Subject: Line follower robot with suction fan for our racing events

Hello,

We run indoor robot racing for schools and clubs. The robots belong to us. Teams borrow them for a day, and our two technicians repair them between heats. We need a small line follower with a fan that sucks it onto the track, 200 of them a year.

The track is printed vinyl on flat panels, a black line 19 mm wide on white. Steps at the panel joints reach 0.5 mm, and there is always some dust. The robot should reach 3.5 m/s on the long straight, get from standstill to 3 m/s within 1 m, and hold a bend of 150 mm radius at 1.5 m/s without sliding off.

Ready to run, it must fit a 200 x 200 mm square, pass under a timing beam 35 mm above the track and weigh no more than 130 g.

We already own the batteries: two-cell lithium polymer racing packs, 7.6 V and 300 mAh, 48 x 16 x 10.5 mm, without a protection circuit. We can fit whatever plug you choose. Running power should be about 25 W, and one pack must last three minutes of running.

The referee's infrared start module has to plug in. It is a 12.6 x 10.2 mm board with four pins at 2.54 mm and runs on 3.3 V. Its stop command must halt the wheels and the fan. Teams load their own code over USB-C.

Tyres, drive motors and whatever rubs on the track will wear out. We want to change each of these on its own at the event bench, with hand tools and a soldering iron, without scrapping the parts around it.

Regards,
Events workshop

# The design

**What the bend asks for**

The bend sets the hardest load. At 1.5 m/s on 150 mm radius the acceleration is 1.5²/0.15 = 15 m/s². For a robot of about 117 g that is 1.76 N sideways, against a weight of 1.15 N. Ballast doesn't help, because it adds inertia as fast as grip.

I expect the centre of mass and the suction about 25 mm ahead of the wheel axis, with a nose support 125 mm ahead, so the tyres carry about 80 % of the load. With a friction coefficient of 0.8, the fan must add 1.76/(0.8 x 0.8) - 1.15 = 1.6 N. I aim for 2 N.

The straight asks less: 3 m/s within 1 m is 4.5 m/s², or 0.53 N plus the skirt's drag.

**The circuit board is the chassis**

Two driven wheels steer by their difference in speed, so there is no steering joint to wear. The main board, 1.6 mm FR4, carries everything. A separate 2 mm plastic tray of the same outline, about 49 cm², would add some 10 g and use up most of the mass margin.

The line sensors sit about 137 mm ahead of the axle, which gives 39 ms of warning at 3.5 m/s. Extending the main board that far would add about 73 x 110 x 1.6 mm of laminate, or 24 g, and break the 130 g limit. Two FR4 rails of 116 x 7 x 2 mm weigh about 2.6 g each. The sensor bar hangs under them with 16 sensors at 6 mm pitch, so a 19 mm line always covers three.

The nose slides on two M2 dome nuts that also clamp the bar. They hold it 4 mm over the track, where a caster would hardly fit.

**Rails that bend**

With 3 N of suction and 3 N of braking about 13 mm below the centre of mass, each rail takes (4.1 x 25 + 3 x 13)/(2 x 125) = 0.6 N at the nose. A solid strip 2 mm thick would bend 0.6 x 108³/(3 x 22,000 x 4.67) = 2.5 mm. Holes and slots make it about 3.1 mm. The skirt's front seam then sinks 3.1 x 46.5/125 = 1.2 of its 2.5 mm and clears a 0.5 mm step. Rails of 1.6 mm would save 1 g, but they would bend about 6 mm, and the seam would sink 2.2 of 2.3 mm and strike the step.

The chassis sinks 3.1 x 16.7/125 = 0.4 mm at the mounts' front screws. Their 0.5 mm ultra-low heads are sunk flush into the rails, 1.8 mm over the track, and 0.4 mm of skirt lies below them. Standing proud, they would leave only 1.3 - 0.4 - 0.4 = 0.5 mm and meet the skirt on a step. A 1.3 mm button head, sunk flush, would have only 0.7 mm of rail to hold.

**Sealing against a track with steps**

A rigid skirt must clear the 0.5 mm steps. Round a 109 x 93 mm outline, that gap leaks about 200 mm², more than the 158 mm² left open in the fan's inlet. I use limp cloth tape, doubled to 0.4 mm so that no adhesive faces the track. It hangs to the track, and suction draws it down. I estimate 100 mm² of leakage and 60 cm² of sealed area.

There are three strips: a skirt and two flaps, lapped so that neither seam's lower edge faces forward. The front flap's leading edge curls up 0.6 to 2 mm. Foam tape holds the skirt's middle up against the suction.

**The fan**

2 N over 60 cm² is 330 Pa. A 30 mm impeller at 24,000 rpm has a tip speed of 38 m/s, so ρu² is 1,700 Pa and a centrifugal wheel needs only a fifth of it. An axial rotor of that size rarely gives more than a tenth, about 170 Pa.

A brushless 1404 outrunner hangs shaft down from a four-legged bridge, and air leaves between the legs. A child's finger would fit there too, and into the 16 mm inlet of a lifted robot. A slotted nylon cage with a lid therefore surrounds the impeller, gripping the bridge's legs, and three 1 mm bars of the main board cross the inlet. No slot is wider than 3.3 mm. The bars leave 158 of the inlet's 201 mm² open, which costs about 50 Pa at 2 N. The suction with cage and bars is to be tested. Its rated 3 mN m at 30,000 rpm is 9.4 W, within the motor's 12 W. The impeller is nylon and runs 0.5 mm above a PET inlet ring.

**Wheel drives**

Driving the tyres directly, two coreless motors at their rated 2.5 mN m would push with 2 x 2.5/10.25 = 0.49 N, too little even without drag. An 8-tooth brass pinion on a 37-tooth gear gives 4.63:1. At 88 % efficiency that is 10 mN m rated per wheel, or 2 N for both. The 18,000 rpm motor speed becomes 4.2 m/s at a 20.5 mm tyre.

The gear's 18.6 mm tips clear the track by 0.95 mm. Its teeth are one piece with the rim, which runs on two 683 ball bearings on a 3 mm shoulder screw. One ABS mount holds both motor and axle, so a single part sets the gear centres. A fence on the mount lies against the board's edge and sets the wheel straight.

**Making 200 a year**

Moulds for hard plastic parts don't pay at this number.

- **Mounts and bridge:** filament prints in ABS and PETG. Motor seat and axle hole are reamed in one jig.
- **Rims:** resin prints, because the gear teeth are only 1 mm high. The bearing seats are reamed.
- **Impeller and fan cage:** sintered nylon, which needs no supports under disc or lid. The impeller's centre hole is drilled true to the rim.
- **Tyres:** polyurethane rubber, cast cold in a simple shut mould.
- **Boards and rails:** routed from laminate, with a 0.5 mm deep recess in each rail for its screw's head.
- **Skirt, gasket, ring and battery guard:** laser cut flat. The flaps are smoothed over a former and trimmed.

**Battery, current and leads**

The pack stands on its narrow side ahead of the fan. Lying flat, its 16 mm width wouldn't fit the 12.5 mm between the board's front edge and the bridge's legs. It rests 3.5 mm over the deck on pads and a PET strip, clear of the 1.9 mm socket beneath.

Running current is 3.3 A, or 25 W. The peak is 2.26 A for the wheels, 1.6 A for the fan and 0.3 A for the logic, 4.16 A in all, through a 4.2 A plug and a 4 A fuse. A cut-off at 6.2 V protects the bare pack.

An eight-way flat cable arches from the bar to the main board. Motor leads are soldered, which saves plugs. The controller module's USB-C socket faces outward past the board's edge.

**Assembly and the repair bench**

Each wheel drive is built aside and screwed to the board from below. Rails, fan unit and sensor bar follow. Leads are soldered and clipped before gasket and skirt cover the underside. The battery comes last.

A wheel comes off with one 2 mm hex key, and its tyre strips off without glue. For a motor, the technician takes off the wheel, folds back the skirt's edge, undoes the mount's two screws, unsolders two leads and pushes the can out of its seat. The front screw also holds the rail, so the sensor bar must be set square again afterwards. Spare motors should be stocked with their pinions pressed on. The skirt's flaps peel off. Holes in the skirt leave the bridge's screws within reach.

**Check against the brief**

- **Size:** met. 170 x 164 mm in the 200 mm square, and about 28 mm high over the battery leads, under the 35 mm beam.
- **Mass:** not shown yet. The modelled parts come to about 117 g of the 130 g allowed, without solder, the boards' small components and the additions named below. Add these up before release. Weigh the first robot.
- **3.5 m/s:** to be tested. At that speed the motors have about 1 N left for skirt drag.
- **3 m/s within 1 m:** to be tested, for the same reason.
- **Bend:** to be tested, also on dusty vinyl. Downforce and friction are both estimates.
- **0.5 mm steps:** to be tested with the fan running. With 3 N of suction and hard braking, the skirt's front seam keeps 2.5 - 1.2 = 1.3 mm over the track.
- **Line width:** met, with three sensors on the line.
- **Power and running time:** met on calculated current. 0.3 Ah/3.3 A is 5.5 minutes, against the three you ask.
- **Your battery packs:** met. The pack fits on the board, and the cut-off and the fuse guard it while it runs, though not while it charges. Charge it off the robot, attended, on a balance charger in a fireproof box.
- **Start module and USB-C:** both fit. A team's code can leave the stop command out, so the module's signal also acts without it. When it falls, it sets a latch on the main board, which brakes both wheels through gates ahead of their drivers and cuts the fan's supply. The fan then runs down by itself, and only switching the robot off clears the latch. This is to be tested with your module: I take its output to be high from start to stop.
- **Repairs:** met for tyres, motors, dome nuts and flaps. A motor change needs the soldering iron, and a new tyre must be sanded true on its rim. Whether the skirt's middle strip peels off its foam without tearing it is to be tested.

These weak spots remain:

- The fan motor's smooth bell turns above the cage and can still be touched. A guard round the bell, open enough to cool the motor, isn't in the model yet and must be added before release. Keep fingers and hair away until the fan has run down.
- Only clamped joints keep the sensor bar square to the chassis. What knock they withstand has to be worked out; if it is too little, each rail needs a locating pin.
- The open gears collect dust. How long they run in it is to be tested, and if they clog or wear within an event day, they need a cover. They clear the track by only 0.95 mm, so a tyre must be changed before it has worn by 0.4 mm, or the gear meets the 0.5 mm steps.
- The 4.16 A peak leaves the plug almost no margin and lies just above the fuse's rating, so it must stay short. Apart from the fuse, only firmware limits motor current. Teams load their own code, so this limit and the controller's own stop routine sit in a base library that every team uses. Code can still bypass the limit and let a stalled motor overheat. Protection against that is missed: each wheel bridge needs an overcurrent trip in hardware. Its level and delay have to be worked out on stalled motors, also at part duty, where a bridge's average current reads lower than the motor's, and it must still let a hard start pass. Until it trips, two stalled motors can bring the current to 2 x 2.1 + 1.6 + 0.3 = 6.1 A, and more from a full pack, so the plug and its socket must give way to a pair rated above that.

**A motor that code can overheat**

The overcurrent trip isn't in the model that follows, and it holds up the robot's release, as do the stronger plug and the guard round the fan's bell.

design.py (build123d, millimetres) builds the pieces and their assembly, and ends with product, the parts list, where each made piece names the folder of its shop programs. Its other words: bodies: what moves as one, the first standing still; joins: how the copies of a body hold; joints: a tree, each at 0 in the pose drawn; couples: gears, screws, belts and cables; rolls: how it runs on the floor; cables: drawn only; order: each copy with the way it comes from, and how far; show: about six seconds of the product at work; along: threaded on before the wire is fixed; in_place: wound, tied or threaded where it sits; yearly: how many are made in a year; spec: the ratings, loads, sizes and flows of such a product; drives: what moves each axis. Part 1 of 2:

FILE: design.py
"""With suction fan.

Chassis coordinates: x to the rear from the wheel axis, y to the robot's right, z up from the main board's underside.
The chassis stands nose up on its two tyres and the two dome nuts under the sensor bar.
"""
import math

from build123d import *


LEFT, RIGHT = -1, 1
SIDES = (LEFT, RIGHT)
ON_BASE = (Align.CENTER, Align.CENTER, Align.MIN)
UNDER_BASE = (Align.CENTER, Align.CENTER, Align.MAX)
LEAD_IN = 0.3

# Interferences, on the diameter
MOTOR_PRESS, BEARING_PRESS, PINION_PRESS, PLUG_PRESS, TYRE_STRETCH = 0.05, 0.06, 0.02, 0.04, 1.0

# Fasteners
M2, M2_PITCH, M2_CLEAR, M2_NUT_AF, M2_NUT_H = 2.0, 0.4, 2.2, 4.0, 1.6  # ISO 4032 M2
BUTTON_D, BUTTON_H, FAN_SCREW_L = 3.5, 1.3, 4.0  # button head M2, 1.3 mm key
LOW_HEAD_D, LOW_HEAD_H, FRAME_SCREW_L = 4.0, 0.5, 8.0  # ultra-low head M2
LOW_HEAD_KEY, LOW_HEAD_KEY_L = 1.1, 0.8
FORMING_D, FORMING_L, FORMING_HEAD_D, FORMING_HEAD_H = 1.9, 6.0, 3.6, 1.58
NUT_PLAY = 0.15
INSERT_D, INSERT_L = 3.0, 3.0  # heat-set insert M2
STUD_L, STUD_KEY, STUD_IN = 8.0, 0.9, 1.9  # ISO 4026 M2
DOME_D, DOME_NUT_H, DOME_THREAD_L = 3.8, 4.0, 2.4  # DIN 1587 M2

# Main board
LAMINATE = 1.6
DECK = LAMINATE
BOARD_REAR, BOARD_FRONT = 6.3, -46.5
BOARD_HALF, BOARD_WAIST, BOARD_NOSE_HALF = 55.5, 41.5, 31.5
BOARD_WING_X, BOARD_WAIST_X, BOARD_CORNER_X = -19.4, -24.2, -39.0
BOARD_CORNER_R = 1.0
SPARE_HOLE = (-20.7, 43.5)

# Rails
RAIL_Y, RAIL_W, RAIL_L, RAIL_T, RAIL_CORNER_R = 51.5, 7.0, 116.0, 2.0, 1.0
RAIL_SPAN, RAIL_HOLES, RAIL_HOLE_PITCH = 108.0, 4, 3.1
RAIL_SLOT_L, RAIL_SLOT_W, RAIL_SLOT_X = 10.4, 2.4, (21.0, 35.5)
FRONT_SCREW_X, REAR_SCREW_X = -16.7, 3.5
NOSE_X = FRONT_SCREW_X - RAIL_SPAN
RAIL_X = FRONT_SCREW_X - RAIL_SPAN / 2

# Sensor bar, built about the middle of its two screws
BAR_Z = -RAIL_T - LAMINATE
BAR_HALF, BAR_LEAD, BAR_R = 55.0, 16.7, 120.0
BAR_ROOT, BAR_REAR_MID, BAR_END_X = (-4.0, 12.0), (-2.6, 32.0), 4.6
BAR_TAB, BAR_TAB_HOLE = (2.8, 9.0), (0.0, 7.2)
SENSORS, SENSOR_PITCH, SENSOR_INSET = 16, 6.0, 4.0

# Gears: 20 degree involute, teeth shifted for the small pinion
MODULE, GEAR_TEETH, PINION_TEETH, PRESSURE_ANGLE = 0.5, 37, 8, 20.0
GEAR_SHIFT, PINION_SHIFT, BACKLASH = -0.7, 0.3, 0.1
GEAR_D, PINION_D = 18.6, 5.2  # the gear's tips are cut down to clear the pinion's roots
GEAR_CENTRES, MOTOR_RISE = 11.05, 15.0
GEAR_W, PINION_W, PINION_Y = 2.6, 4.0, 56.8
RATIO = GEAR_TEETH / PINION_TEETH

# Wheels
AXLE_Z = 7.0
TYRE_D, TYRE_W, TYRE_Y, TYRE_EDGE_R = 20.5, 20.0, 62.0, 1.0
RIM_Y, RIM_D, RIM_HOLLOW_D, RIM_FLANGE_D = 58.0, 11.5, 10.0, 15.6
RIM_L = TYRE_Y + TYRE_W - RIM_Y
BEARING_BORE, BEARING_D, BEARING_W, INNER_RING_D, OUTER_RING_BORE = 3.0, 7.0, 3.0, 4.3, 4.5  # 683 bearing
RIM_WAIST_D, BARB_Z, BARB_L, BARB_H = 6.0, 6.0, 2.0, 0.3
COLLAR_D, COLLAR_BORE, END_PLAY = 5.0, 3.05, 0.2
AXLE_D, AXLE_BORE, AXLE_L, AXLE_THREAD_L = 2.98, 3.0, 25.0, 3.8  # stock shoulder screw 3 x 25, M2
AXLE_HEAD_D, AXLE_HEAD_H, AXLE_KEY = 5.0, 2.0, 2.0

# Drive motors: 1025 coreless
MOTOR_X = -GEAR_CENTRES * math.cos(math.radians(MOTOR_RISE))
MOTOR_Z = AXLE_Z + GEAR_CENTRES * math.sin(math.radians(MOTOR_RISE))
MOTOR_D, MOTOR_L, MOTOR_CAP_L, MOTOR_FACE_Y = 10.0, 25.0, 1.5, 53.5
MOTOR_BOSS_D, MOTOR_BOSS_L, MOTOR_SHAFT_D = 4.0, 0.8, 1.5
MOTOR_END_Y = MOTOR_FACE_Y - MOTOR_L - MOTOR_CAP_L

# Motor mounts
MOUNT_Y, MOUNT_W = 45.5, 11.5
MOUNT_FRONT, MOUNT_REAR, MOUNT_SHOULDER_Z = -19.0, 6.1, 7.5
MOUNT_CROWN, MOUNT_CREASE, MOUNT_BACK = (-11.0, 16.0), (-4.2, 14.7), (3.4, 9.6)
PINION_HOLE_D, NUT_SLOT_Z, FRONT_HOLE_TOP, VENT_D, VENT_X = 5.8, 3.2, 7.0, 1.3, -17.1
REAR_HOLE_TOP, FRONT_NOTCH_Z, REAR_NOTCH_Z = 8.4, 10.4, 6.0
MOTOR_SEAT_D = MOTOR_D - MOTOR_PRESS
FENCE_X, FENCE_L, FENCE_H = -2.0, 14.0, 1.2
COLLAR_L = RIM_Y - MOUNT_Y - MOUNT_W
AXLE_HEAD_Y = MOUNT_Y + INSERT_L + AXLE_L
HUB_L = AXLE_HEAD_Y - END_PLAY - RIM_Y

# Fan
FAN_X, INLET_D = -17.6, 16.0
RING_D, RING_T = 33.0, 0.5
LEG_PITCH, LEG_D, BRIDGE_H, BRIDGE_T, BRIDGE_WAIST = 27.8, 5.0, 19.0, 2.0, 9.3
GUSSET_L, GUSSET_H, GUSSET_T, BRIDGE_EDGE = 7.0, 9.0, 3.6, 0.4
LEG_PILOT_D, LEG_PILOT_L, BRIDGE_HOLE_D = 1.6, 6.5, 4.6
PEG_D, PEG_L, PEG_REACH, TOE_W, TOE_TIP_H = 2.0, 1.4, 3.4, 2.4, 0.6
GUIDE_SIZE, GUIDE_AT = (1.2, 2.4, 2.0), (3.2, -7.6)
FAN_BOLT_CIRCLE, FAN_SHAFT_D, BELL_SCREW_PITCH = 9.0, 1.5, 5.0  # 1404 motor: 4 x M2 on 9 mm, T-mount 2 x M2
FAN_BASE_Z = DECK + BRIDGE_H - BRIDGE_T
FAN_BASE_D, FAN_BASE_H, FAN_TUBE_D, STATOR_D, STATOR_H, STATOR_TEETH = 12.6, 2.3, 5.0, 14.0, 4.0, 9
BELL_D, BELL_H, BELL_BORE, BELL_FLOOR, BELL_GAP, FAN_SHAFT_OUT = 18.0, 6.2, 14.4, 2.0, 0.3, 1.8
BELL_Z = FAN_BASE_Z - FAN_BASE_H - BELL_GAP - BELL_H
SLEEVE_W, SLEEVE_H, SLEEVE_REACH = 4.6, 2.1, 16.5
IMPELLER_D, IMPELLER_GAP, BLADE_TIP_H, DISC_T, DISC_LAND = 30.0, 0.5, 3.4, 0.9, 1.5
IMPELLER_Z = DECK + RING_T + IMPELLER_GAP
IMPELLER_H = BELL_Z - IMPELLER_Z
IMPELLER_HUB_D, IMPELLER_HUB_T, IMPELLER_SHOULDER, IMPELLER_BORE = 11.0, 2.5, 0.6, 1.55
BLADES, BLADE_T, BLADE_ROOT_D, BLADE_IN, BLADE_OUT = 7, 1.2, 15.0, 45.0, 22.0  # blade angles
IMPELLER_TURN = -6.0
GRILLE_BARS, GRILLE_BAR_W, GRILLE_PITCH = 3, 1.0, 4.2  # across the inlet, in the main board
CAGE_D, CAGE_BORE, CAGE_LID_BORE, CAGE_TOP, CAGE_LID, CAGE_HOOP = 32.8, 31.0, 19.2, 8.0, 0.8, 0.8
CAGE_SLOTS, CAGE_SLOT_W, CAGE_REACH, CAGE_SADDLE, CAGE_PRESS = 24, 3.0, 17.6, (3.0, 4.0), 0.06

# Skirt: three strips of limp cloth tape, each doubled so that no adhesive faces the track
TAPE = 0.4
SKIRT_Z = -LAMINATE
SKIRT_HALF, SHEET_FRONT, REAR_SEAM_X, LAP = 54.5, -46.5, 11.0, 4.0
SHEET_REAR = REAR_SEAM_X + LAP
HEM_Y, HEM_SLOPE, HEM_R, HEM_GAP = 44.5, 15.0, 8.0, 0.1  # both sides sag from here, and trail on the track
THROAT_D, ACCESS_D, SLACK = 28.0, 4.0, 0.5
# How the flaps hang with the fan off: for each x, the gap over the track at each DRAPE_Y, alike on both sides
DRAPE_Y = (0.0, 11.0, 22.0, 33.0, HEM_Y, 51.0, SKIRT_HALF)
FRONT_DRAPE = {-51.0: (1.8, 1.6, 1.5, 2.4, 1.6, 0.3, 0.1),
               -56.0: (0.7, 0.5, 1.6, 0.7, 0.5, 0.2, 0.2),
               -61.0: (0.1, 0.3, 0.4, 0.1, 0.1, 0.4, 0.7),
               -65.0: (0.7, 1.5, 0.6, 0.7, 1.0, 1.6, 2.0)}
REAR_DRAPE = {19.0: (1.3, 1.1, 1.9, 1.0, 0.7, 0.2, 0.1),
              23.5: (0.5, 0.4, 1.0, 0.2, 0.1, 0.3, 0.5),
              28.5: (0.1, 0.1, 0.1, 0.5, 1.2, 1.7, 2.0)}

# Battery
BATTERY_L, BATTERY_H, BATTERY_T, BATTERY_R = 48.0, 16.0, 10.5, 2.2
BATTERY_SHOULDER, FURROW_R, FURROW_DEPTH = 2.5, 2.0, 0.5
BATTERY_AT = (-41.2, -3.0)
HOOK_PAD, HOOK_PAD_Y, GUARD_T = (9.0, 12.0, 3.0), (-17.0, 14.5), 0.5
GUARD_Z = DECK + HOOK_PAD[2]
BATTERY_Z = GUARD_Z + GUARD_T
BATTERY_END_Y = BATTERY_AT[1] - BATTERY_L / 2
BALANCE_PLUG, BALANCE_AT, BALANCE_ROLL = (7.0, 7.5, 3.8), (-38.8, -42.2, 15.0), 50.0
LEAD_D, SPLICE_D, SPLICE_L, SPLICE_WAY = 1.7, 2.5, 9.0, (1, 0.05, 0.2)
RED_SPLICE_AT, BLACK_SPLICE_AT = (-38.0, -34.4, 19.8), (-35.0, -34.0, 17.0)

PIN_PITCH = 2.54
MCU_AT, MCU_SIZE, MCU_PINS = (-28.0, 29.3), (18.0, 23.5, 1.6), 9
USB_SIZE, USB_OVERHANG, USB_MOUTH = (8.94, 7.35, 3.2), 1.5, (8.34, 2.56)  # USB-C receptacle
RECEIVER_AT, HEADER_SIZE, RECEIVER_SIZE, RECEIVER_PINS = (-40.8, 27.6), (2.5, 10.2, 8.5), (12.6, 10.2, 1.2), 4
ESC_AT, ESC_SIZE, ESC_TAPE = (-27.0, -34.3), (19.0, 12.0, 3.6), 1.0
POWER_AT, POWER_SOCKET, POWER_PITCH, POWER_WALL, POWER_FLOOR, POWER_PLUG_H = (3.0, 8.5), (5.8, 7.4, 7.0), 2.5, 0.7, 1.8, 7.4
BUTTONS_AT, BUTTON_BODY, STEM_D, BUTTON_TOP = [(2.2, -41.0), (2.2, 41.0), (-42.2, -30.3)], (5.0, 5.0, 3.6), 3.2, 7.0
SWITCH_AT, SWITCH_BODY, SWITCH_KNOB, SWITCH_THROW = (2.4, 25.3), (3.6, 8.0, 3.5), (1.5, 1.5, 2.0), 2.0
LAMP_AT, LAMP_D, LAMP_H = (-40.1, 37.0), 5.0, 7.0
FFC_W, FFC_T, FFC_CORE = 9.0, 0.3, 0.15  # 8 ways at 1 mm
FFC_HOUSING, FFC_LATCH, FFC_BACK = (3.95, 13.2, 1.9), (4.0, 11.6, 1.9), -1.05  # Molex 200528-0080, about its land pattern's origin
FFC_MOUTH, FFC_SLOT_L, FFC_PINCH = 4.2, 3.0, 0.1
BAR_SOCKET_X, MAIN_SOCKET_X = -131.3, -42.0
FFC_ARCH = [(-118.0, -0.2), (-108.0, 1.7), (-96.0, 5.6), (-83.0, 7.7), (-70.0, 7.7), (-62.0, 6.7), (-54.0, 3.6)]

# Wire pads on the main board
MOTOR_PADS = {LEFT: [(3.5, -35.0), (-2.5, -30.6)], RIGHT: [(-3.2, 42.5), (-2.5, 30.0)]}
ESC_PADS = [(-8.0, 19.5), (-8.0, 23.0), (-11.5, 21.2)]

# The nose slides on the domes, which sets the rake
_dome_x, _dome_z = -NOSE_X, AXLE_Z - (BAR_Z - DOME_NUT_H + DOME_D / 2)
RAKE = math.degrees(math.atan2(_dome_z, _dome_x) - math.asin((TYRE_D - DOME_D) / 2 / math.hypot(_dome_x, _dome_z)))
CHASSIS = Pos(0, 0, TYRE_D / 2) * Rot(0, RAKE, 0) * Pos(0, 0, -AXLE_Z)
LEGS = [(FAN_X + i * LEG_PITCH / 2, j * LEG_PITCH / 2) for i in SIDES for j in SIDES]
PEGS = [(FAN_X - LEG_PITCH / 2 - PEG_REACH / math.sqrt(2), side * (LEG_PITCH / 2 - PEG_REACH / math.sqrt(2))) for side in SIDES]


def floor_z(x):
    """Height of the floor under the chassis at x."""
    return AXLE_Z - (TYRE_D / 2 - x * math.sin(math.radians(RAKE))) / math.cos(math.radians(RAKE))


def polar(radius, degrees):
    return radius * math.cos(math.radians(degrees)), radius * math.sin(math.radians(degrees))


def both_sides(points):
    """A closed outline from its right half."""
    return [*points, *((x, -y) for x, y in reversed(points))]


def gear_outline(teeth, shift, tip_d):
    """Involute spur gear with one tooth on +x; the flanks run radially below the base circle."""
    alpha, pitch_r = math.radians(PRESSURE_ANGLE), MODULE * teeth / 2
    base_r, tip_r, root_r = pitch_r * math.cos(alpha), tip_d / 2, pitch_r - MODULE * (1.25 - shift)
    thickness = MODULE * (math.pi / 2 + 2 * shift * math.tan(alpha)) - BACKLASH / 2
    involute = lambda angle: math.tan(angle) - angle
    half = lambda r: math.degrees(thickness / (2 * pitch_r) + involute(alpha) - involute(math.acos(min(base_r / r, 1))))
    start_r, step = max(base_r, root_r), 360 / teeth
    radii = [start_r + (tip_r - start_r) * k / 4 for k in range(5)]
    with BuildSketch() as outline:
        with BuildLine():
            for at in (k * step for k in range(teeth)):
                for way in SIDES:
                    Spline(*(polar(r, at + way * half(r)) for r in radii))
                    if root_r < base_r:
                        Line(polar(root_r, at + way * half(base_r)), polar(base_r, at + way * half(base_r)))
                ThreePointArc(polar(tip_r, at - half(tip_r)), polar(tip_r, at), polar(tip_r, at + half(tip_r)))
                ThreePointArc(polar(root_r, at + half(start_r)), polar(root_r, at + step / 2), polar(root_r, at + step - half(start_r)))
        make_face()
    return outline.sketch


def turned(profile):
    """A round piece from its half section, given as (diameter, z)."""
    with BuildPart() as piece:
        with BuildSketch(Plane.XZ):
            Polygon(*((d / 2, z) for d, z in profile), align=None)
        revolve(axis=Axis.Z)
    return piece.part


def flat_ring(outside, inside, thickness):
    with BuildPart() as ring:
        with BuildSketch():
            Circle(outside / 2)
            Circle(inside / 2, mode=Mode.SUBTRACT)
        extrude(amount=thickness)
    return ring.part


def flat_pad(length, width, thickness, corner=0.5):
    with BuildPart() as pad:
        with BuildSketch():
            RectangleRounded(length, width, corner)
        extrude(amount=thickness)
    return pad.part


# ---------------------------------------------------------------- frame

MOUNT_HOLES = [(x, side * RAIL_Y) for x in (FRONT_SCREW_X, REAR_SCREW_X) for side in SIDES]
SPARE_HOLES = [(SPARE_HOLE[0], side * SPARE_HOLE[1]) for side in SIDES]
BAR_HOLES = [(0, side * RAIL_Y) for side in SIDES]
BAR_TAB_HOLES = [(BAR_TAB_HOLE[0], side * BAR_TAB_HOLE[1]) for side in SIDES]


def make_main_board():
    with BuildPart() as board:
        with BuildSketch() as outline:
            Polygon(*both_sides([(BOARD_REAR, BOARD_HALF), (BOARD_WING_X, BOARD_HALF), (BOARD_WAIST_X, BOARD_WAIST),
                                 (BOARD_CORNER_X, BOARD_WAIST), (BOARD_FRONT, BOARD_NOSE_HALF)]), align=None)
            fillet(outline.vertices(), BOARD_CORNER_R)
            with Locations((FAN_X, 0)):
                Circle(INLET_D / 2, mode=Mode.SUBTRACT)
                # Bars keep fingers out of the impeller
                with GridLocations(GRILLE_PITCH, 0, GRILLE_BARS, 1):
                    Rectangle(GRILLE_BAR_W, INLET_D + 1)
            with Locations(*MOUNT_HOLES, *SPARE_HOLES, *LEGS, *PEGS):
                Circle(M2_CLEAR / 2, mode=Mode.SUBTRACT)
        extrude(amount=LAMINATE)
    return board.part


def make_rail():
    with BuildPart() as rail:
        with BuildSketch():
            RectangleRounded(RAIL_L, RAIL_W, RAIL_CORNER_R)
            with Locations(*((end * (RAIL_SPAN / 2 - k * RAIL_HOLE_PITCH), 0) for end in SIDES for k in range(RAIL_HOLES))):
                Circle(M2_CLEAR / 2, mode=Mode.SUBTRACT)
            with Locations(*((end * x, 0) for end in SIDES for x in RAIL_SLOT_X)):
                SlotOverall(RAIL_SLOT_L, RAIL_SLOT_W, mode=Mode.SUBTRACT)
        extrude(amount=RAIL_T)
        # The mount's front screw is sunk flush into the underside
        with Locations((RAIL_SPAN / 2, 0, 0)):
            Cylinder(LOW_HEAD_D / 2 + 0.2, LOW_HEAD_H, align=ON_BASE, mode=Mode.SUBTRACT)
    return rail.part


def make_sensor_bar():
    end_x = BAR_R - BAR_LEAD - math.sqrt(BAR_R ** 2 - BAR_HALF ** 2)
    with BuildPart() as bar:
        with BuildSketch() as outline:
            with BuildLine():
                ThreePointArc((end_x, -BAR_HALF), (-BAR_LEAD, 0), (end_x, BAR_HALF))
                for side in SIDES:
                    root, middle, tab = ((x, side * y) for x, y in (BAR_ROOT, BAR_REAR_MID, BAR_TAB))
                    Line((end_x, side * BAR_HALF), (BAR_END_X, side * BAR_HALF))
                    ThreePointArc((BAR_END_X, side * BAR_HALF), middle, root)
                    Line(root, tab)
                Line(BAR_TAB, (BAR_TAB[0], -BAR_TAB[1]))
            make_face()
            fillet(outline.vertices(), BOARD_CORNER_R)
            with Locations(*BAR_HOLES, *BAR_TAB_HOLES):
                Circle(M2_CLEAR / 2, mode=Mode.SUBTRACT)
        extrude(amount=LAMINATE)
    return bar.part


# ---------------------------------------------------------------- wheel drives

def motor_mount(side):
    """Origin on the board's underside, below the axle, in the mount's inner face."""
    across = lambda y: Plane.XZ.offset(-side * y)
    outward = (0, side, 0)
    screw_y, seat_l = side * (RAIL_Y - MOUNT_Y), MOTOR_FACE_Y - MOUNT_Y
    with BuildPart() as mount:
        with BuildSketch(across(0)):
            with BuildLine():
                Polyline((MOUNT_REAR, DECK), (MOUNT_FRONT, DECK), (MOUNT_FRONT, MOUNT_SHOULDER_Z))
                brow = TangentArc((MOUNT_FRONT, MOUNT_SHOULDER_Z), MOUNT_CROWN, tangent=(0, 1))
                TangentArc(MOUNT_CROWN, MOUNT_CREASE, tangent=brow % 1)
                ThreePointArc(MOUNT_CREASE, MOUNT_BACK, (MOUNT_REAR, DECK))
            make_face()
        extrude(amount=MOUNT_W, dir=outward)
        # A fence lies against the board's routed edge and sets the wheel straight
        with BuildSketch(Plane.YZ.offset(FENCE_X)):
            edge_y = BOARD_HALF - MOUNT_Y
            Polygon(*((side * y, z) for y, z in ((edge_y, DECK), (edge_y, DECK - FENCE_H + LEAD_IN), (edge_y + LEAD_IN, DECK - FENCE_H),
                                                 (MOUNT_W, DECK - FENCE_H), (MOUNT_W, DECK))), align=None)
        extrude(amount=FENCE_L / 2, both=True)
        # Motor seat, with a shoulder that the pinion passes through
        with BuildSketch(across(0)):
            with Locations((MOTOR_X, MOTOR_Z)):
                Circle(MOTOR_SEAT_D / 2)
        extrude(amount=seat_l, dir=outward, mode=Mode.SUBTRACT)
        seat = mount.edges().filter_by(GeomType.CIRCLE).filter_by(lambda e: abs(e.radius - MOTOR_SEAT_D / 2) < 1e-3)
        chamfer(seat.sort_by(lambda e: abs(e.center().Y))[0], LEAD_IN)
        with BuildSketch(across(0)):
            with Locations((MOTOR_X, MOTOR_Z)):
                Circle(PINION_HOLE_D / 2)
            with Locations((0, AXLE_Z)):
                Circle(AXLE_BORE / 2)
        extrude(amount=MOUNT_W, dir=outward, mode=Mode.SUBTRACT)
        axle_hole = mount.edges().filter_by(GeomType.CIRCLE).filter_by(lambda e: abs(e.radius - AXLE_BORE / 2) < 1e-3)
        chamfer(axle_hole, LEAD_IN)
        # Two screws from below, their nuts pushed in from front and rear
        with BuildSketch(Plane.XY.offset(NUT_SLOT_Z)):
            for x, way in ((FRONT_SCREW_X, -1), (REAR_SCREW_X, 1)):
                with Locations((x, screw_y)):
                    RegularPolygon((M2_NUT_AF + NUT_PLAY) / 2, 6, major_radius=False)
                with Locations((x + way * M2_NUT_AF / 2, screw_y)):
                    Rectangle(M2_NUT_AF, M2_NUT_AF + NUT_PLAY)
        extrude(amount=M2_NUT_H + NUT_PLAY, mode=Mode.SUBTRACT)
        for x, top in ((FRONT_SCREW_X, FRONT_HOLE_TOP), (REAR_SCREW_X, REAR_HOLE_TOP)):
            with Locations((x, screw_y, 0)):
                Cylinder(M2_CLEAR / 2, top, align=ON_BASE, mode=Mode.SUBTRACT)
        # Over each screw a vent breaks out of the slope as a slit
        for x, way, z in ((VENT_X, -1, FRONT_NOTCH_Z), (REAR_SCREW_X, 1, REAR_NOTCH_Z)):
            with Locations((x, screw_y, 0)):
                Cylinder(VENT_D / 2, MOUNT_CROWN[1], align=ON_BASE, mode=Mode.SUBTRACT)
            with Locations((x + way * 2, screw_y, z)):
                Box(4, VENT_D, MOUNT_CROWN[1], align=ON_BASE, mode=Mode.SUBTRACT)
    return mount.part


def make_right_mount():
    return motor_mount(RIGHT)


def make_left_mount():
    with BuildPart() as mount:
        add(mirror(motor_mount(RIGHT), Plane.XZ, mode=Mode.PRIVATE))
    return mount.part


def make_rim():
    """Gear, flange and tyre seat in one; z runs outward from the gear's inner face.

    Each bearing is pressed home on a shoulder of its own, by its outer ring.
    """
    seat_d, flange_end, outer_floor = BEARING_D - BEARING_PRESS, TYRE_Y - RIM_Y, HUB_L - BEARING_W
    teeth = gear_outline(GEAR_TEETH, GEAR_SHIFT, GEAR_D)
    bore = turned([(0, 0), (seat_d + 2 * LEAD_IN, 0), (seat_d, LEAD_IN), (seat_d, BEARING_W), (RIM_WAIST_D, BEARING_W),
                   (RIM_WAIST_D, outer_floor), (seat_d, outer_floor), (seat_d, HUB_L - LEAD_IN),
                   (seat_d + 2 * LEAD_IN, HUB_L), (RIM_HOLLOW_D, HUB_L), (RIM_HOLLOW_D, RIM_L), (0, RIM_L)])
    with BuildPart() as rim:
        Cylinder(RIM_D / 2, RIM_L, align=ON_BASE)
        chamfer(rim.edges().filter_by(GeomType.CIRCLE).sort_by(Axis.Z)[-1], LEAD_IN)
        with Locations((0, 0, BARB_Z)):
            Cone(RIM_D / 2 + BARB_H, RIM_D / 2, BARB_L, align=ON_BASE)
        Cylinder(RIM_FLANGE_D / 2, flange_end, align=ON_BASE)
        extrude(teeth, amount=GEAR_W, dir=(0, 0, 1))
        add(bore, mode=Mode.SUBTRACT)
    return rim.part


def make_tyre():
    """Bore as cast, tread as fitted."""
    # Stretching swells the tread by 0.4, which is sanded off true on the rim
    with BuildPart() as tyre:
        Cylinder(TYRE_D / 2, TYRE_W, align=ON_BASE)
        fillet(tyre.edges().filter_by(GeomType.CIRCLE), TYRE_EDGE_R)
        Cylinder((RIM_D - TYRE_STRETCH) / 2, TYRE_W, align=ON_BASE, mode=Mode.SUBTRACT)
    return tyre.part


def make_axle():
    """Its shoulder is drawn tight against the insert, so the inner rings keep their end play and no ball is loaded."""
    with BuildPart() as axle:
        Cylinder(AXLE_HEAD_D / 2, AXLE_HEAD_H, align=ON_BASE)
        Cylinder(AXLE_D / 2, AXLE_L, align=UNDER_BASE)
        Cylinder(M2 / 2, AXLE_L + AXLE_THREAD_L, align=UNDER_BASE)
        rims = axle.edges().filter_by(GeomType.CIRCLE).sort_by(Axis.Z)
        chamfer([rims[0], rims[-1]], LEAD_IN)
        with BuildSketch(Plane.XY.offset(AXLE_HEAD_H)):
            RegularPolygon(AXLE_KEY / 2, 6, major_radius=False)
        extrude(amount=-0.7 * AXLE_HEAD_H, mode=Mode.SUBTRACT)
    return axle.part


def make_axle_collar():
    return flat_ring(COLLAR_D, COLLAR_BORE, COLLAR_L)


def make_bearing_inner_ring():
    return flat_ring(INNER_RING_D, BEARING_BORE, BEARING_W)


def make_bearing_outer_ring():
    """With its shields, which stand back from the faces."""
    shield_d, back = BEARING_D - 0.9, 0.3
    return turned([(OUTER_RING_BORE, back), (shield_d, back), (shield_d, 0), (BEARING_D, 0), (BEARING_D, BEARING_W), (shield_d, BEARING_W),
                   (shield_d, BEARING_W - back), (OUTER_RING_BORE, BEARING_W - back)])


def make_motor_can():
    """z = 0 is the front face."""
    with BuildPart() as can:
        Cylinder(MOTOR_D / 2, MOTOR_L, align=UNDER_BASE)
        chamfer(can.edges().filter_by(GeomType.CIRCLE).sort_by(Axis.Z)[-1], LEAD_IN)
        Cylinder(MOTOR_BOSS_D / 2, MOTOR_BOSS_L, align=ON_BASE)
        Cylinder(MOTOR_SHAFT_D / 2 + 0.02, 2 * MOTOR_L, mode=Mode.SUBTRACT)
    return can.part


def make_motor_cap():
    with BuildPart() as cap:
        Cylinder(MOTOR_D / 2, MOTOR_CAP_L, align=UNDER_BASE)
        fillet(cap.edges().filter_by(GeomType.CIRCLE).sort_by(Axis.Z)[0], 0.5)
        Cylinder(MOTOR_BOSS_D / 2 - 0.5, MOTOR_CAP_L + 0.4, align=UNDER_BASE)
    return cap.part


def make_motor_shaft():
    tip = PINION_Y + PINION_W - MOTOR_FACE_Y
    return turned([(0, 0.2 - MOTOR_L), (MOTOR_SHAFT_D, 0.2 - MOTOR_L), (MOTOR_SHAFT_D, tip - 0.2), (MOTOR_SHAFT_D - 0.4, tip), (0, tip)])


def make_pinion():
    teeth = gear_outline(PINION_TEETH, PINION_SHIFT, PINION_D)
    with BuildPart() as pinion:
        extrude(teeth, amount=PINION_W, dir=(0, 0, 1))
        Cylinder((MOTOR_SHAFT_D - PINION_PRESS) / 2, PINION_W, align=ON_BASE, mode=Mode.SUBTRACT)
    return pinion.part


# ---------------------------------------------------------------- fan

def make_fan_bridge():
    """Origin on the fan's axis, at the feet."""
    corner_r, under = LEG_PITCH / math.sqrt(2), BRIDGE_H - BRIDGE_T
    # Each side is scooped by an arc that touches both its legs
    half, slack = LEG_PITCH / 2, BRIDGE_WAIST - LEG_D / 2
    scoop = Vector(0, (2 * half ** 2 - slack ** 2) / (2 * (half - slack)))
    touch = Vector(half, half) + (scoop - Vector(half, half)).normalized() * LEG_D / 2
    with BuildPart() as bridge:
        with BuildSketch(Plane.XY.offset(under)):
            with BuildLine():
                for turn in range(0, 360, 90):
                    ThreePointArc(*(Vector(p).rotate(Axis.Z, turn) for p in ((touch.Y, touch.X), polar(corner_r + LEG_D / 2, 45), touch)))
                    ThreePointArc(*(Vector(p).rotate(Axis.Z, turn) for p in (touch, (0, BRIDGE_WAIST), (-touch.X, touch.Y))))
            make_face()
        extrude(amount=BRIDGE_T, dir=(0, 0, 1))
        chamfer(bridge.edges().group_by(Axis.Z)[-1], BRIDGE_EDGE)
        with GridLocations(LEG_PITCH, LEG_PITCH, 2, 2):
            Cylinder(LEG_D / 2, under, align=ON_BASE)
        # An arched gusset from each leg to its arm
        face_r = corner_r - math.sqrt((LEG_D / 2) ** 2 - (GUSSET_T / 2) ** 2) + 0.1
        for turn in range(45, 360, 90):
            with BuildSketch(Plane.XZ.rotated((0, 0, turn))):
                with BuildLine():
                    Polyline((face_r - GUSSET_L, under), (corner_r, under), (corner_r, under - GUSSET_H), (face_r, under - GUSSET_H))
                    RadiusArc((face_r, under - GUSSET_H), (face_r - GUSSET_L, under), -1.4 * GUSSET_H)
                make_face()
            extrude(amount=GUSSET_T / 2, both=True)
        # Each front foot has a toe, whose peg finds its hole in the board
        toe_l = PEG_REACH + TOE_W / 2
        for side, (x, y) in zip(SIDES, PEGS):
            with BuildSketch(Plane((-half, side * half, 0), x_dir=(-1, -side, 0), z_dir=(-side, 1, 0))):
                Polygon((0, 0), (toe_l, 0), (toe_l, TOE_TIP_H), (0, TOE_TIP_H + toe_l), align=None)
            extrude(amount=TOE_W / 2, both=True)
            with Locations((x - FAN_X, y)):
                Cylinder(PEG_D / 2, PEG_L, align=UNDER_BASE)
        chamfer(bridge.edges().group_by(Axis.Z)[0], LEAD_IN)
        # Two ribs guide the sleeve of the phase wires
        with Locations(*((side * GUIDE_AT[0], GUIDE_AT[1], under) for side in SIDES)):
            Box(*GUIDE_SIZE, align=UNDER_BASE)
        with GridLocations(LEG_PITCH, LEG_PITCH, 2, 2):
            Cylinder(LEG_PILOT_D / 2, LEG_PILOT_L, align=ON_BASE, mode=Mode.SUBTRACT)
            Cone(LEG_PILOT_D / 2 + LEAD_IN, LEG_PILOT_D / 2, LEAD_IN, align=ON_BASE, mode=Mode.SUBTRACT)
        with BuildSketch(Plane.XY.offset(under)):
            Circle(BRIDGE_HOLE_D / 2)
            with PolarLocations(FAN_BOLT_CIRCLE / 2, 4, 45):
                Circle(M2_CLEAR / 2)
        extrude(amount=BRIDGE_T, mode=Mode.SUBTRACT)
    return bridge.part


def make_fan_stator():
    """Base, bearing tube, nine teeth and the sleeve round the phase wires; z = 0 is the mounting face."""
    stack_top = -FAN_BASE_H - BELL_GAP
    with BuildPart() as stator:
        Cylinder(FAN_BASE_D / 2, FAN_BASE_H, align=UNDER_BASE)
        with BuildSketch(Plane.XZ):
            with Locations((0, -FAN_BASE_H + SLEEVE_H / 2)):
                RectangleRounded(SLEEVE_W, SLEEVE_H, 0.4 * SLEEVE_H)
        extrude(amount=SLEEVE_REACH)
        Cylinder(FAN_TUBE_D / 2, STATOR_H - stack_top, align=UNDER_BASE)
        with BuildSketch(Plane.XY.offset(stack_top)):
            Circle(STATOR_D / 2)
            with PolarLocations(STATOR_D / 2 - 2, STATOR_TEETH):
                Rectangle(4, 0.9, mode=Mode.SUBTRACT)
        extrude(amount=-STATOR_H)
        with PolarLocations(FAN_BOLT_CIRCLE / 2, 4, 45):
            Cylinder(M2 / 2, FAN_BASE_H, align=UNDER_BASE, mode=Mode.SUBTRACT)
        Cylinder(FAN_SHAFT_D / 2 + 0.02, 20, mode=Mode.SUBTRACT)
    return stator.part


def make_fan_rotor():
    """Bell, shaft and retaining collar; z = 0 is the face that carries the impeller."""
    clip_z = FAN_BASE_Z - BELL_Z + 0.1
    with BuildPart() as rotor:
        Cylinder(BELL_D / 2, BELL_H, align=ON_BASE)
        chamfer(rotor.edges().filter_by(GeomType.CIRCLE).sort_by(Axis.Z)[0], 0.8)
        with Locations((0, 0, BELL_FLOOR)):
            Cylinder(BELL_BORE / 2, BELL_H, align=ON_BASE, mode=Mode.SUBTRACT)
        with Locations((0, 0, -FAN_SHAFT_OUT)):
            Cylinder(FAN_SHAFT_D / 2, FAN_SHAFT_OUT + clip_z + 1.2, align=ON_BASE)
        with Locations((0, 0, clip_z)):
            Cylinder(1.4, 0.6, align=ON_BASE)
        with PolarLocations(BELL_SCREW_PITCH / 2, 2):
            Cylinder(M2 / 2, BELL_FLOOR, align=ON_BASE, mode=Mode.SUBTRACT)
    return rotor.part


def make_impeller():
    """Half open: a conical disc above, backward-leaning blades below; z = 0 is the blades' lower edge. It turns anticlockwise from above."""
    r_in, r_out, hub_r = BLADE_ROOT_D / 2, IMPELLER_D / 2, IMPELLER_HUB_D / 2
    cos_in, cos_out = math.cos(math.radians(BLADE_IN)), math.cos(math.radians(BLADE_OUT))
    camber_r = (r_out ** 2 - r_in ** 2) / (2 * (r_out * cos_out - r_in * cos_in))
    centre_r = math.sqrt(r_in ** 2 + camber_r ** 2 - 2 * r_in * camber_r * cos_in)
    on_camber = lambda r: polar(r, math.degrees(math.acos((r ** 2 + centre_r ** 2 - camber_r ** 2) / (2 * r * centre_r))))
    hub_z, top_z = IMPELLER_H - IMPELLER_HUB_T, IMPELLER_H - IMPELLER_SHOULDER
    with BuildPart() as impeller:
        with BuildSketch():
            with BuildLine(mode=Mode.PRIVATE) as camber:
                ThreePointArc(on_camber(r_in), on_camber((r_in + r_out) / 2), on_camber(r_out - BLADE_T / 2 - 0.1))
            with PolarLocations(0, BLADES):
                SlotArc(camber.edges()[0], BLADE_T)
        extrude(amount=IMPELLER_H, dir=(0, 0, 1))
        with BuildSketch(Plane.XZ):
            Polygon((hub_r, hub_z + DISC_T / 2), (r_out, BLADE_TIP_H + DISC_T / 2), (r_out, IMPELLER_H), (hub_r, IMPELLER_H), align=None)
        revolve(axis=Axis.Z, mode=Mode.SUBTRACT)
        with BuildSketch(Plane.XZ):
            Polygon((0, hub_z), (hub_r, hub_z), (r_out - DISC_LAND, BLADE_TIP_H), (r_out, BLADE_TIP_H), (r_out, BLADE_TIP_H + DISC_T),
                    (hub_r + IMPELLER_SHOULDER, top_z), (hub_r, IMPELLER_H), (0, IMPELLER_H), align=None)
        revolve(axis=Axis.Z)
        with BuildSketch():
            Circle(IMPELLER_BORE / 2)
            with PolarLocations(BELL_SCREW_PITCH / 2, 2):
                Circle(M2_CLEAR / 2)
        extrude(amount=IMPELLER_H, mode=Mode.SUBTRACT)
    return impeller.part


def make_inlet_ring():
    return flat_ring(RING_D, INLET_D, RING_T)


def make_fan_cage():
    """A slotted wall and a lid keep fingers off the blades; z = 0 is the deck. Four saddles on the lid grip the bridge's legs."""
    foot_z = RING_T + 0.2
    with BuildPart() as cage:
        with BuildSketch(Plane.XY.offset(foot_z)):
            Circle(CAGE_D / 2)
            Circle(CAGE_BORE / 2, mode=Mode.SUBTRACT)
        extrude(amount=CAGE_TOP - foot_z)
        with Locations((0, 0, foot_z + CAGE_HOOP)):
            with PolarLocations(CAGE_D / 2, CAGE_SLOTS):
                Box(4, CAGE_SLOT_W, CAGE_TOP, align=ON_BASE, mode=Mode.SUBTRACT)
        with BuildSketch(Plane.XY.offset(CAGE_TOP - CAGE_LID)):
            Circle(CAGE_D / 2)
            with PolarLocations(CAGE_REACH - CAGE_SADDLE[0] / 2, 4, 45):
                Rectangle(*CAGE_SADDLE)
            Circle(CAGE_LID_BORE / 2, mode=Mode.SUBTRACT)
            with GridLocations(LEG_PITCH, LEG_PITCH, 2, 2):
                Circle((LEG_D - CAGE_PRESS) / 2, mode=Mode.SUBTRACT)
        extrude(amount=CAGE_LID)
    return cage.part


# ---------------------------------------------------------------- skirt

def hem(x):
    """The skirt's upper face at x, as (y, z) from the middle to the edge. Toward the front its foot leaves room for the flap that laps under it."""
    gap = HEM_GAP + TAPE * (SHEET_REAR - x) / (SHEET_REAR - SHEET_FRONT - LAP)
    foot_z = floor_z(x) + gap + TAPE - SKIRT_Z
    return [*((y, 0) for y in DRAPE_Y if y <= HEM_Y), (HEM_Y - foot_z / math.tan(math.radians(HEM_SLOPE)), foot_z), (SKIRT_HALF, foot_z)]


def tape_section(x, half, rounding, lift, depth):
    """A band across the robot at x. Its upper line runs through the points of half, raised by lift, and is rounded at each."""
    with BuildSketch(Plane.YZ.offset(x)) as band:
        with BuildLine():
            for rise in (lift, lift - depth):
                points = [Vector(y, z + rise) for y, z in (*((-y, z) for y, z in half[:0:-1]), *half)]
                start = points[0]
                for before, corner, after in zip(points, points[1:], points[2:]):
                    a, b = (corner + (p - corner).normalized() * min(rounding, 0.45 * (p - corner).length) for p in (before, after))
                    Line(start, a)
                    Bezier(a, corner, b)
                    start = b
                Line(start, points[-1])
            for side in SIDES:
                Line((side * SKIRT_HALF, half[-1][1] + lift), (side * SKIRT_HALF, half[-1][1] + lift - depth))
        make_face()
    return band.sketch


def hem_section(x, lift=0.0, depth=TAPE):
    return tape_section(x, hem(x), HEM_R * math.tan(math.radians(HEM_SLOPE / 2)), lift, depth)


def flap(lap_from, lap_to, lap_lift, drape, lift=0.0, depth=TAPE):
    """A strip that is stuck to the skirt over the lap, and hangs free from there on. z = 0 is the skirt's upper face."""
    lap = [hem_section(x, lap_lift + lift, depth) for x in (lap_from, lap_to)]
    free = [tape_section(x, [(y, floor_z(x) + gap + TAPE - SKIRT_Z) for y, gap in zip(DRAPE_Y, gaps)], DRAPE_Y[1] / 2, lift, depth) for x, gaps in drape.items()]
    with BuildPart() as strip:
        loft(lap, ruled=True)
        loft([lap[1], *free])
    return strip.part


FRONT_FLAP = (SHEET_FRONT + LAP, SHEET_FRONT, -TAPE, FRONT_DRAPE)
REAR_FLAP = (REAR_SEAM_X, SHEET_REAR, TAPE, REAR_DRAPE)


def make_skirt():
    """Stuck under the gasket; z = 0 is the upper face. Outside the gasket both sides sag to the track, where the suction holds them down."""
    sections = [hem_section(x) for x in (SHEET_FRONT, SHEET_REAR)]
    with BuildPart() as skirt:
        loft(sections, ruled=True)
        with BuildSketch():
            with Locations((FAN_X, 0)):
                Circle(THROAT_D / 2)
            with Locations(*LEGS):
                Circle(ACCESS_D / 2)
        extrude(amount=TAPE * 2, both=True, mode=Mode.SUBTRACT)
    return skirt.part


def make_front_flap():
    """Lapped under the skirt. It droops until its belly lies on the track; its leading edge and corners curl up, and ride over joints."""
    return flap(*FRONT_FLAP)


def make_rear_flap():
    """Lapped on top of the skirt, so that no edge under the robot faces forward. It droops and trails on the track, its corners curled up."""
    return flap(*REAR_FLAP)


# Room in the gasket for the clipped leads under the board, as (middle, size)
LEAD_WINDOWS = [(POWER_AT, (8, 6)), (SWITCH_AT, (9, 9)), (RECEIVER_AT, (4, 11)), (LAMP_AT, (7, 9)), *((place, (10, 4)) for place in BUTTONS_AT),
                *((pad, (7, 6)) for side in SIDES for pad in MOTOR_PADS[side]), *((pad, (5, 5)) for pad in ESC_PADS)]


def make_inlet_gasket():
    """Foam tape, bonded on both faces and not squeezed. It fills the room between the rails, and holds the middle of the skirt up against the suction.

    Its four holes drop over the heads of the bridge's screws and locate it.
    """
    wing_y = RAIL_Y - RAIL_W / 2 - SLACK
    with BuildPart() as gasket:
        with BuildSketch():
            Polygon(*both_sides([(BOARD_REAR, wing_y), (BOARD_WING_X, wing_y), (BOARD_WAIST_X, BOARD_WAIST), (BOARD_CORNER_X, BOARD_WAIST),
                                 (BOARD_FRONT, BOARD_NOSE_HALF)]), align=None)
            with Locations((FAN_X, 0)):
                Circle(THROAT_D / 2, mode=Mode.SUBTRACT)
            with Locations(*LEGS):
                Circle(ACCESS_D / 2, mode=Mode.SUBTRACT)
            for middle, size in LEAD_WINDOWS:
                with Locations(middle):
                    RectangleRounded(*size, 1.0, mode=Mode.SUBTRACT)
        extrude(amount=LAMINATE, dir=(0, 0, 1))
    return gasket.part


def make_battery_guard():
    """A strip of sheet, stuck under the pack: it bridges the flat cable's socket and keeps the pouch off it."""
    return flat_pad(HOOK_PAD[0], HOOK_PAD_Y[1] - HOOK_PAD_Y[0] + HOOK_PAD[1], GUARD_T, corner=2.0)


# ---------------------------------------------------------------- bought electrics

def make_battery():
    """Two pouch cells in one sleeve, furrowed along both sides and drawn in over the tabs at the leads' end."""
    with BuildPart() as pack:
        Box(BATTERY_T, BATTERY_L, BATTERY_H, align=ON_BASE)
        chamfer(pack.edges().filter_by(Axis.X).group_by(Axis.Y)[0], BATTERY_SHOULDER)
        with BuildSketch(Plane.XZ):
            with Locations((0, BATTERY_H / 2)):
                RectangleRounded(BATTERY_T, BATTERY_H, BATTERY_R)
                with GridLocations(BATTERY_T + 2 * (FURROW_R - FURROW_DEPTH), 0, 2, 1):
                    Circle(FURROW_R, mode=Mode.SUBTRACT)
        extrude(amount=BATTERY_L, both=True, mode=Mode.INTERSECT)
    return pack.part


def make_lead_sleeve():
    """Heat-shrink over the splice in each of the pack's leads."""
    return flat_ring(SPLICE_D, LEAD_D, SPLICE_L)


def make_hook_and_loop_pad():
    return flat_pad(*HOOK_PAD)


def make_balance_plug():
    """Three ways at 2.5 mm; the leads enter at y = 0."""
    width, length, height = BALANCE_PLUG
    with BuildPart() as plug:
        Box(width, length, height, align=(Align.CENTER, Align.MAX, Align.CENTER))
        Box(width + 1.4, 0.9, height + 0.8, align=(Align.CENTER, Align.MAX, Align.CENTER))
        with Locations(*((side * 2.2, -length / 2, height / 2) for side in SIDES)):
            Box(0.7, length - 1, 1.0)
        with Locations(*((k * POWER_PITCH, -length, 0) for k in (-1, 0, 1))):
            Box(0.9, 4, 0.9, mode=Mode.SUBTRACT)
    return plug.part


POWER_PLUG = (POWER_SOCKET[0] - 2 * POWER_WALL, POWER_SOCKET[1] - 2 * POWER_WALL, POWER_PLUG_H)


def make_power_socket():
    """Two ways at 2.5 mm, keyed by two slots in its rear wall."""
    with BuildPart() as socket:
        Box(*POWER_SOCKET, align=ON_BASE)
        with Locations((0, 0, POWER_FLOOR)):
            Box(*POWER_PLUG, align=ON_BASE, mode=Mode.SUBTRACT)
        with Locations(*((POWER_SOCKET[0] / 2, side * 1.6, POWER_FLOOR + 1) for side in SIDES)):
            Box(2, 1.0, POWER_SOCKET[2], align=ON_BASE, mode=Mode.SUBTRACT)
    return socket.part


def make_power_plug():
    depth, width, height = POWER_PLUG
    with BuildPart() as plug:
        Box(depth + PLUG_PRESS, width + PLUG_PRESS, height, align=ON_BASE)
        with Locations((0, 0, height)):
            Box(depth + 0.6, POWER_SOCKET[1], 0.8, align=UNDER_BASE)
        with Locations(*((depth / 2, side * 1.6, 1.2) for side in SIDES)):
            Box(1.2, 0.8, height - 1.2, align=ON_BASE)
    return plug.part


MCU_PADS = [(side * (MCU_SIZE[0] / 2 - 1.38), (MCU_SIZE[1] / 2 - 1.59) - k * PIN_PITCH) for side in SIDES for k in range(MCU_PINS)]


def make_controller():
    """The module's board, with castellated edges, two buttons, a lamp and the aerial."""
    width, length, thickness = MCU_SIZE
    with BuildPart() as module:
        with BuildSketch():
            RectangleRounded(width, length, 1.0)
            with Locations(*MCU_PADS, *((math.copysign(width / 2, x), y) for x, y in MCU_PADS)):
                Circle(0.45, mode=Mode.SUBTRACT)
        extrude(amount=thickness)
        with Locations((-4.2, 3.4, thickness), (4.2, 3.4, thickness)):
            Box(3.0, 2.4, 1.1, align=ON_BASE)
            Cylinder(0.7, 1.6, align=ON_BASE)
        with Locations((0, 3.6, thickness)):
            Box(2.0, 2.0, 0.8, align=ON_BASE)
        with Locations((0, -9.8, thickness)):
            Box(6.0, 2.0, 1.0, align=ON_BASE)
    return module.part


def make_controller_chip():
    with BuildPart() as chip:
        Box(7.0, 7.0, 0.9, align=ON_BASE)
    return chip.part


def make_usb_socket():
    width, length, height = USB_SIZE
    with BuildPart() as socket:
        with BuildSketch(Plane.XZ):
            with Locations((0, height / 2)):
                RectangleRounded(width, height, 1.2)
        extrude(amount=length)
        with BuildSketch(Plane.XZ):
            with Locations((0, height / 2)):
                RectangleRounded(*USB_MOUTH, 1.0)
                Rectangle(6.7, 0.7, mode=Mode.SUBTRACT)
        extrude(amount=length - 1.1, mode=Mode.SUBTRACT)
    return socket.part


def make_receiver_socket():
    with BuildPart() as socket:
        Box(*HEADER_SIZE, align=ON_BASE)
        with Locations((0, 0, HEADER_SIZE[2])):
            with GridLocations(0, PIN_PITCH, 1, RECEIVER_PINS):
                Cylinder(0.31, 6, align=UNDER_BASE, mode=Mode.SUBTRACT)
    return socket.part


def make_start_receiver():
    """The origin lies under the board, in the middle of its row of pins."""
    length, width, thickness = RECEIVER_SIZE
    with BuildPart() as receiver:
        with Locations((HEADER_SIZE[0] / 2 - length / 2, 0, 0)):
            Box(length, width, thickness, align=ON_BASE)
        with Locations((0, 0, thickness + 0.6)):
            with GridLocations(0, PIN_PITCH, 1, RECEIVER_PINS):
                Cylinder(0.32, thickness + 5.6, align=UNDER_BASE)
        with Locations(*((-5.2, side * 1.4, thickness) for side in SIDES), *((-7.5, side * 4.1, thickness) for side in SIDES)):
            Box(2.0, 1.2, 0.7, align=ON_BASE)
    return receiver.part


def make_receiver_eye():
    with BuildPart() as eye:
        Box(3.0, 5.4, 2.6, align=ON_BASE)
        with Locations(*((-1.5, side * 1.3, 1.3) for side in SIDES)):
            Sphere(1.1)
    return eye.part


def make_fan_controller():
    """In its sleeve, through which six transistors and the processor show."""
    length, width, height = ESC_SIZE
    with BuildPart() as esc:
        Box(length, width, height - 0.6, align=ON_BASE)
        fillet(esc.edges().filter_by(Axis.X), 0.9)
        with Locations((length / 2 - 4.4, 0, 1)):
            with GridLocations(3.9, 3.6, 2, 3):
                Box(3.2, 3.0, height - 1, align=ON_BASE)
        with Locations((-2.4, 0, 1)):
            Box(4, 4, height - 1, align=ON_BASE)
        with Locations((-7.0, 0, 1)):
            with GridLocations(0, 3.6, 1, 3):
                Box(2.0, 2.8, height - 1, align=ON_BASE)
    return esc.part


def make_controller_tape():
    return flat_pad(ESC_SIZE[0] - 3, ESC_SIZE[1] - 2, ESC_TAPE)


def make_button_body():
    with BuildPart() as body:
        Box(*BUTTON_BODY, align=ON_BASE)
        with GridLocations(BUTTON_BODY[0] - 1.3, BUTTON_BODY[1] - 1.3, 2, 2):
            Cylinder(0.4, BUTTON_BODY[2] + 0.3, align=ON_BASE)
    return body.part


def make_button_stem():
    with BuildPart() as stem:
        Cylinder(STEM_D / 2, BUTTON_TOP - BUTTON_BODY[2], align=ON_BASE)
        fillet(stem.edges().filter_by(GeomType.CIRCLE).sort_by(Axis.Z)[-1], 0.4)
    return stem.part


def make_switch_body():
    with BuildPart() as body:
        Box(*SWITCH_BODY, align=ON_BASE)
        with Locations((0, 0, SWITCH_BODY[2])):
            Box(SWITCH_KNOB[0], SWITCH_KNOB[1] + SWITCH_THROW, 1, align=UNDER_BASE, mode=Mode.SUBTRACT)
    return body.part

def make_switch_knob():
    with BuildPart() as knob:
        Box(*SWITCH_KNOB[:2], SWITCH_KNOB[2] + 1, align=ON_BASE)
    return knob.part


def make_lamp():
    with BuildPart() as lamp:
        Cylinder(LAMP_D / 2, LAMP_H, align=ON_BASE)
        fillet(lamp.edges().filter_by(GeomType.CIRCLE).sort_by(Axis.Z)[-1], LAMP_D / 2 - 0.1)
        Cylinder(LAMP_D / 2 + 0.4, 1.0, align=ON_BASE)
    return lamp.part


def flat_cable_socket():
    """Eight ways at 1 mm: a housing with its latch, a seam round the latch, and two solder tabs; the mouth faces +x."""
    height, from_back = FFC_HOUSING[2], (Align.MIN, Align.CENTER, Align.MIN)
    latch_x = FFC_MOUTH - FFC_LATCH[0]
    with BuildPart() as socket:
        with Locations((FFC_BACK, 0, 0)):
            Box(*FFC_HOUSING, align=from_back)
        with Locations((latch_x, 0, 0)):
            Box(*FFC_LATCH, align=from_back)
        with BuildSketch(Plane.XY.offset(height)):
            with Locations((latch_x + FFC_LATCH[0] / 2, 0)):
                Rectangle(FFC_LATCH[0] + 0.4, FFC_LATCH[1] + 0.4)
                Rectangle(*FFC_LATCH[:2], mode=Mode.SUBTRACT)
        extrude(amount=-0.4, mode=Mode.SUBTRACT)
        with Locations((1.8, 0, 0)):
            Box(1.0, FFC_HOUSING[1] + 1.0, 0.3, align=ON_BASE)
        with Locations((FFC_MOUTH, 0, height / 2)):
            Box(2 * FFC_SLOT_L, FFC_W, FFC_T - FFC_PINCH, mode=Mode.SUBTRACT)
    return socket.part


def make_bar_socket():
    return flat_cable_socket()


def make_main_socket():
    return flat_cable_socket()


FFC_FRONT = (BAR_SOCKET_X + FFC_MOUTH, BAR_Z + LAMINATE + FFC_HOUSING[2] / 2)
FFC_REAR = (MAIN_SOCKET_X - FFC_MOUTH, DECK + FFC_HOUSING[2] / 2)
FFC_RUN = [(FFC_FRONT[0] + 1, FFC_FRONT[1]), *FFC_ARCH, (FFC_REAR[0] - 1, FFC_REAR[1])]
FFC_LINE = Spline(*FFC_RUN, tangents=((1, 0), (1, 0)))


def make_flat_cable():
    """As it arches between its sockets, in chassis coordinates."""
    with BuildPart() as cable:
        with BuildSketch(Plane.XZ):
            with BuildLine():
                for lift in (-FFC_T / 2, FFC_T / 2):
                    run = [(x, z + lift) for x, z in FFC_RUN]
                    Spline(*run, tangents=((1, 0), (1, 0)))
                    Line((FFC_FRONT[0] - FFC_SLOT_L, run[0][1]), run[0])
                    Line(run[-1], (FFC_REAR[0] + FFC_SLOT_L, run[-1][1]))
                for x, z in ((FFC_FRONT[0] - FFC_SLOT_L, FFC_FRONT[1]), (FFC_REAR[0] + FFC_SLOT_L, FFC_REAR[1])):
                    Line((x, z - FFC_T / 2), (x, z + FFC_T / 2))
            make_face()
        extrude(amount=FFC_W / 2, both=True)
    return cable.part


# ---------------------------------------------------------------- fasteners

def make_bridge_screw():
    with BuildPart() as screw:
        Cylinder(FORMING_HEAD_D / 2, FORMING_HEAD_H, align=ON_BASE)
        fillet(screw.edges().filter_by(GeomType.CIRCLE).sort_by(Axis.Z)[-1], FORMING_HEAD_H / 2)
        Cylinder(FORMING_D / 2, FORMING_L, align=UNDER_BASE)
        with Locations((0, 0, FORMING_HEAD_H)):
            Box(FORMING_D, 0.5, 0.9, align=UNDER_BASE, mode=Mode.SUBTRACT)
            Box(0.5, FORMING_D, 0.9, align=UNDER_BASE, mode=Mode.SUBTRACT)
    return screw.part


def button_screw(length):
    with BuildPart() as screw:
        Cylinder(BUTTON_D / 2, BUTTON_H, align=ON_BASE)
        fillet(screw.edges().filter_by(GeomType.CIRCLE).sort_by(Axis.Z)[-1], 0.8)
        Cylinder(M2 / 2, length, align=UNDER_BASE)
        with BuildSketch(Plane.XY.offset(BUTTON_H)):
            RegularPolygon(0.65, 6, major_radius=False)
        extrude(amount=-0.9, mode=Mode.SUBTRACT)
    return screw.part


def make_frame_screw():
    """Its low head stays clear of hem and track when suction and braking bend the rails."""
    with BuildPart() as screw:
        Cylinder(LOW_HEAD_D / 2, LOW_HEAD_H, align=ON_BASE)
        fillet(screw.edges().filter_by(GeomType.CIRCLE).sort_by(Axis.Z)[-1], LOW_HEAD_H / 2)
        Cylinder(M2 / 2, FRAME_SCREW_L, align=UNDER_BASE)
        with BuildSketch(Plane.XY.offset(LOW_HEAD_H)):
            RegularPolygon(LOW_HEAD_KEY / 2, 6, major_radius=False)
        extrude(amount=-LOW_HEAD_KEY_L, mode=Mode.SUBTRACT)
    return screw.part


def make_fan_screw():
    return button_screw(FAN_SCREW_L)


def hex_nut(d, flats, height):
    with BuildPart() as nut:
        with BuildSketch():
            RegularPolygon(flats / 2, 6, major_radius=False)
            Circle(d / 2, mode=Mode.SUBTRACT)
        extrude(amount=height)
    return nut.part


def make_frame_nut():
    return hex_nut(M2, M2_NUT_AF, M2_NUT_H)


def make_dome_nut():
    """It holds the corner's stud from below, and its dome is the skid."""
    dome_z = DOME_NUT_H - DOME_D / 2
    with BuildPart() as nut:
        with BuildSketch():
            RegularPolygon(M2_NUT_AF / 2, 6, major_radius=False)
        extrude(amount=M2_NUT_H)
        with BuildSketch(Plane.XZ):
            with BuildLine():
                Polyline((0, DOME_NUT_H), (0, 0), (DOME_D / 2, 0), (DOME_D / 2, dome_z))
                CenterArc((0, dome_z), DOME_D / 2, 0, 90)
            make_face()
        revolve(axis=Axis.Z)
        Cylinder(M2 / 2, DOME_THREAD_L, align=ON_BASE, mode=Mode.SUBTRACT)
    return nut.part


def make_axle_insert():
    with BuildPart() as insert:
        Cylinder(INSERT_D / 2, INSERT_L, align=UNDER_BASE)
        Cylinder(M2 / 2, INSERT_L, align=UNDER_BASE, mode=Mode.SUBTRACT)
    return insert.part


def make_corner_stud():
    with BuildPart() as stud:
        Cylinder(M2 / 2, STUD_L, align=UNDER_BASE)
        chamfer(stud.edges().filter_by(GeomType.CIRCLE), 0.2)
        with BuildSketch():
            RegularPolygon(STUD_KEY / 2, 6, major_radius=False)
        extrude(amount=-1.5, mode=Mode.SUBTRACT)
    return stud.part


# ---------------------------------------------------------------- places

def at(x, y, z):
    return CHASSIS * Pos(x, y, z)


def hanging(x, y, z):
    """Upside down."""
    return at(x, y, z) * Rot(180, 0, 0)


def on_axle(side, y):
    """z points outward along the wheel axis."""
    return at(0, side * y, AXLE_Z) * Rot(-90 * side, 0, 0)


def on_motor(side, y):
    return at(MOTOR_X, side * y, MOTOR_Z) * Rot(-90 * side, 0, 0)
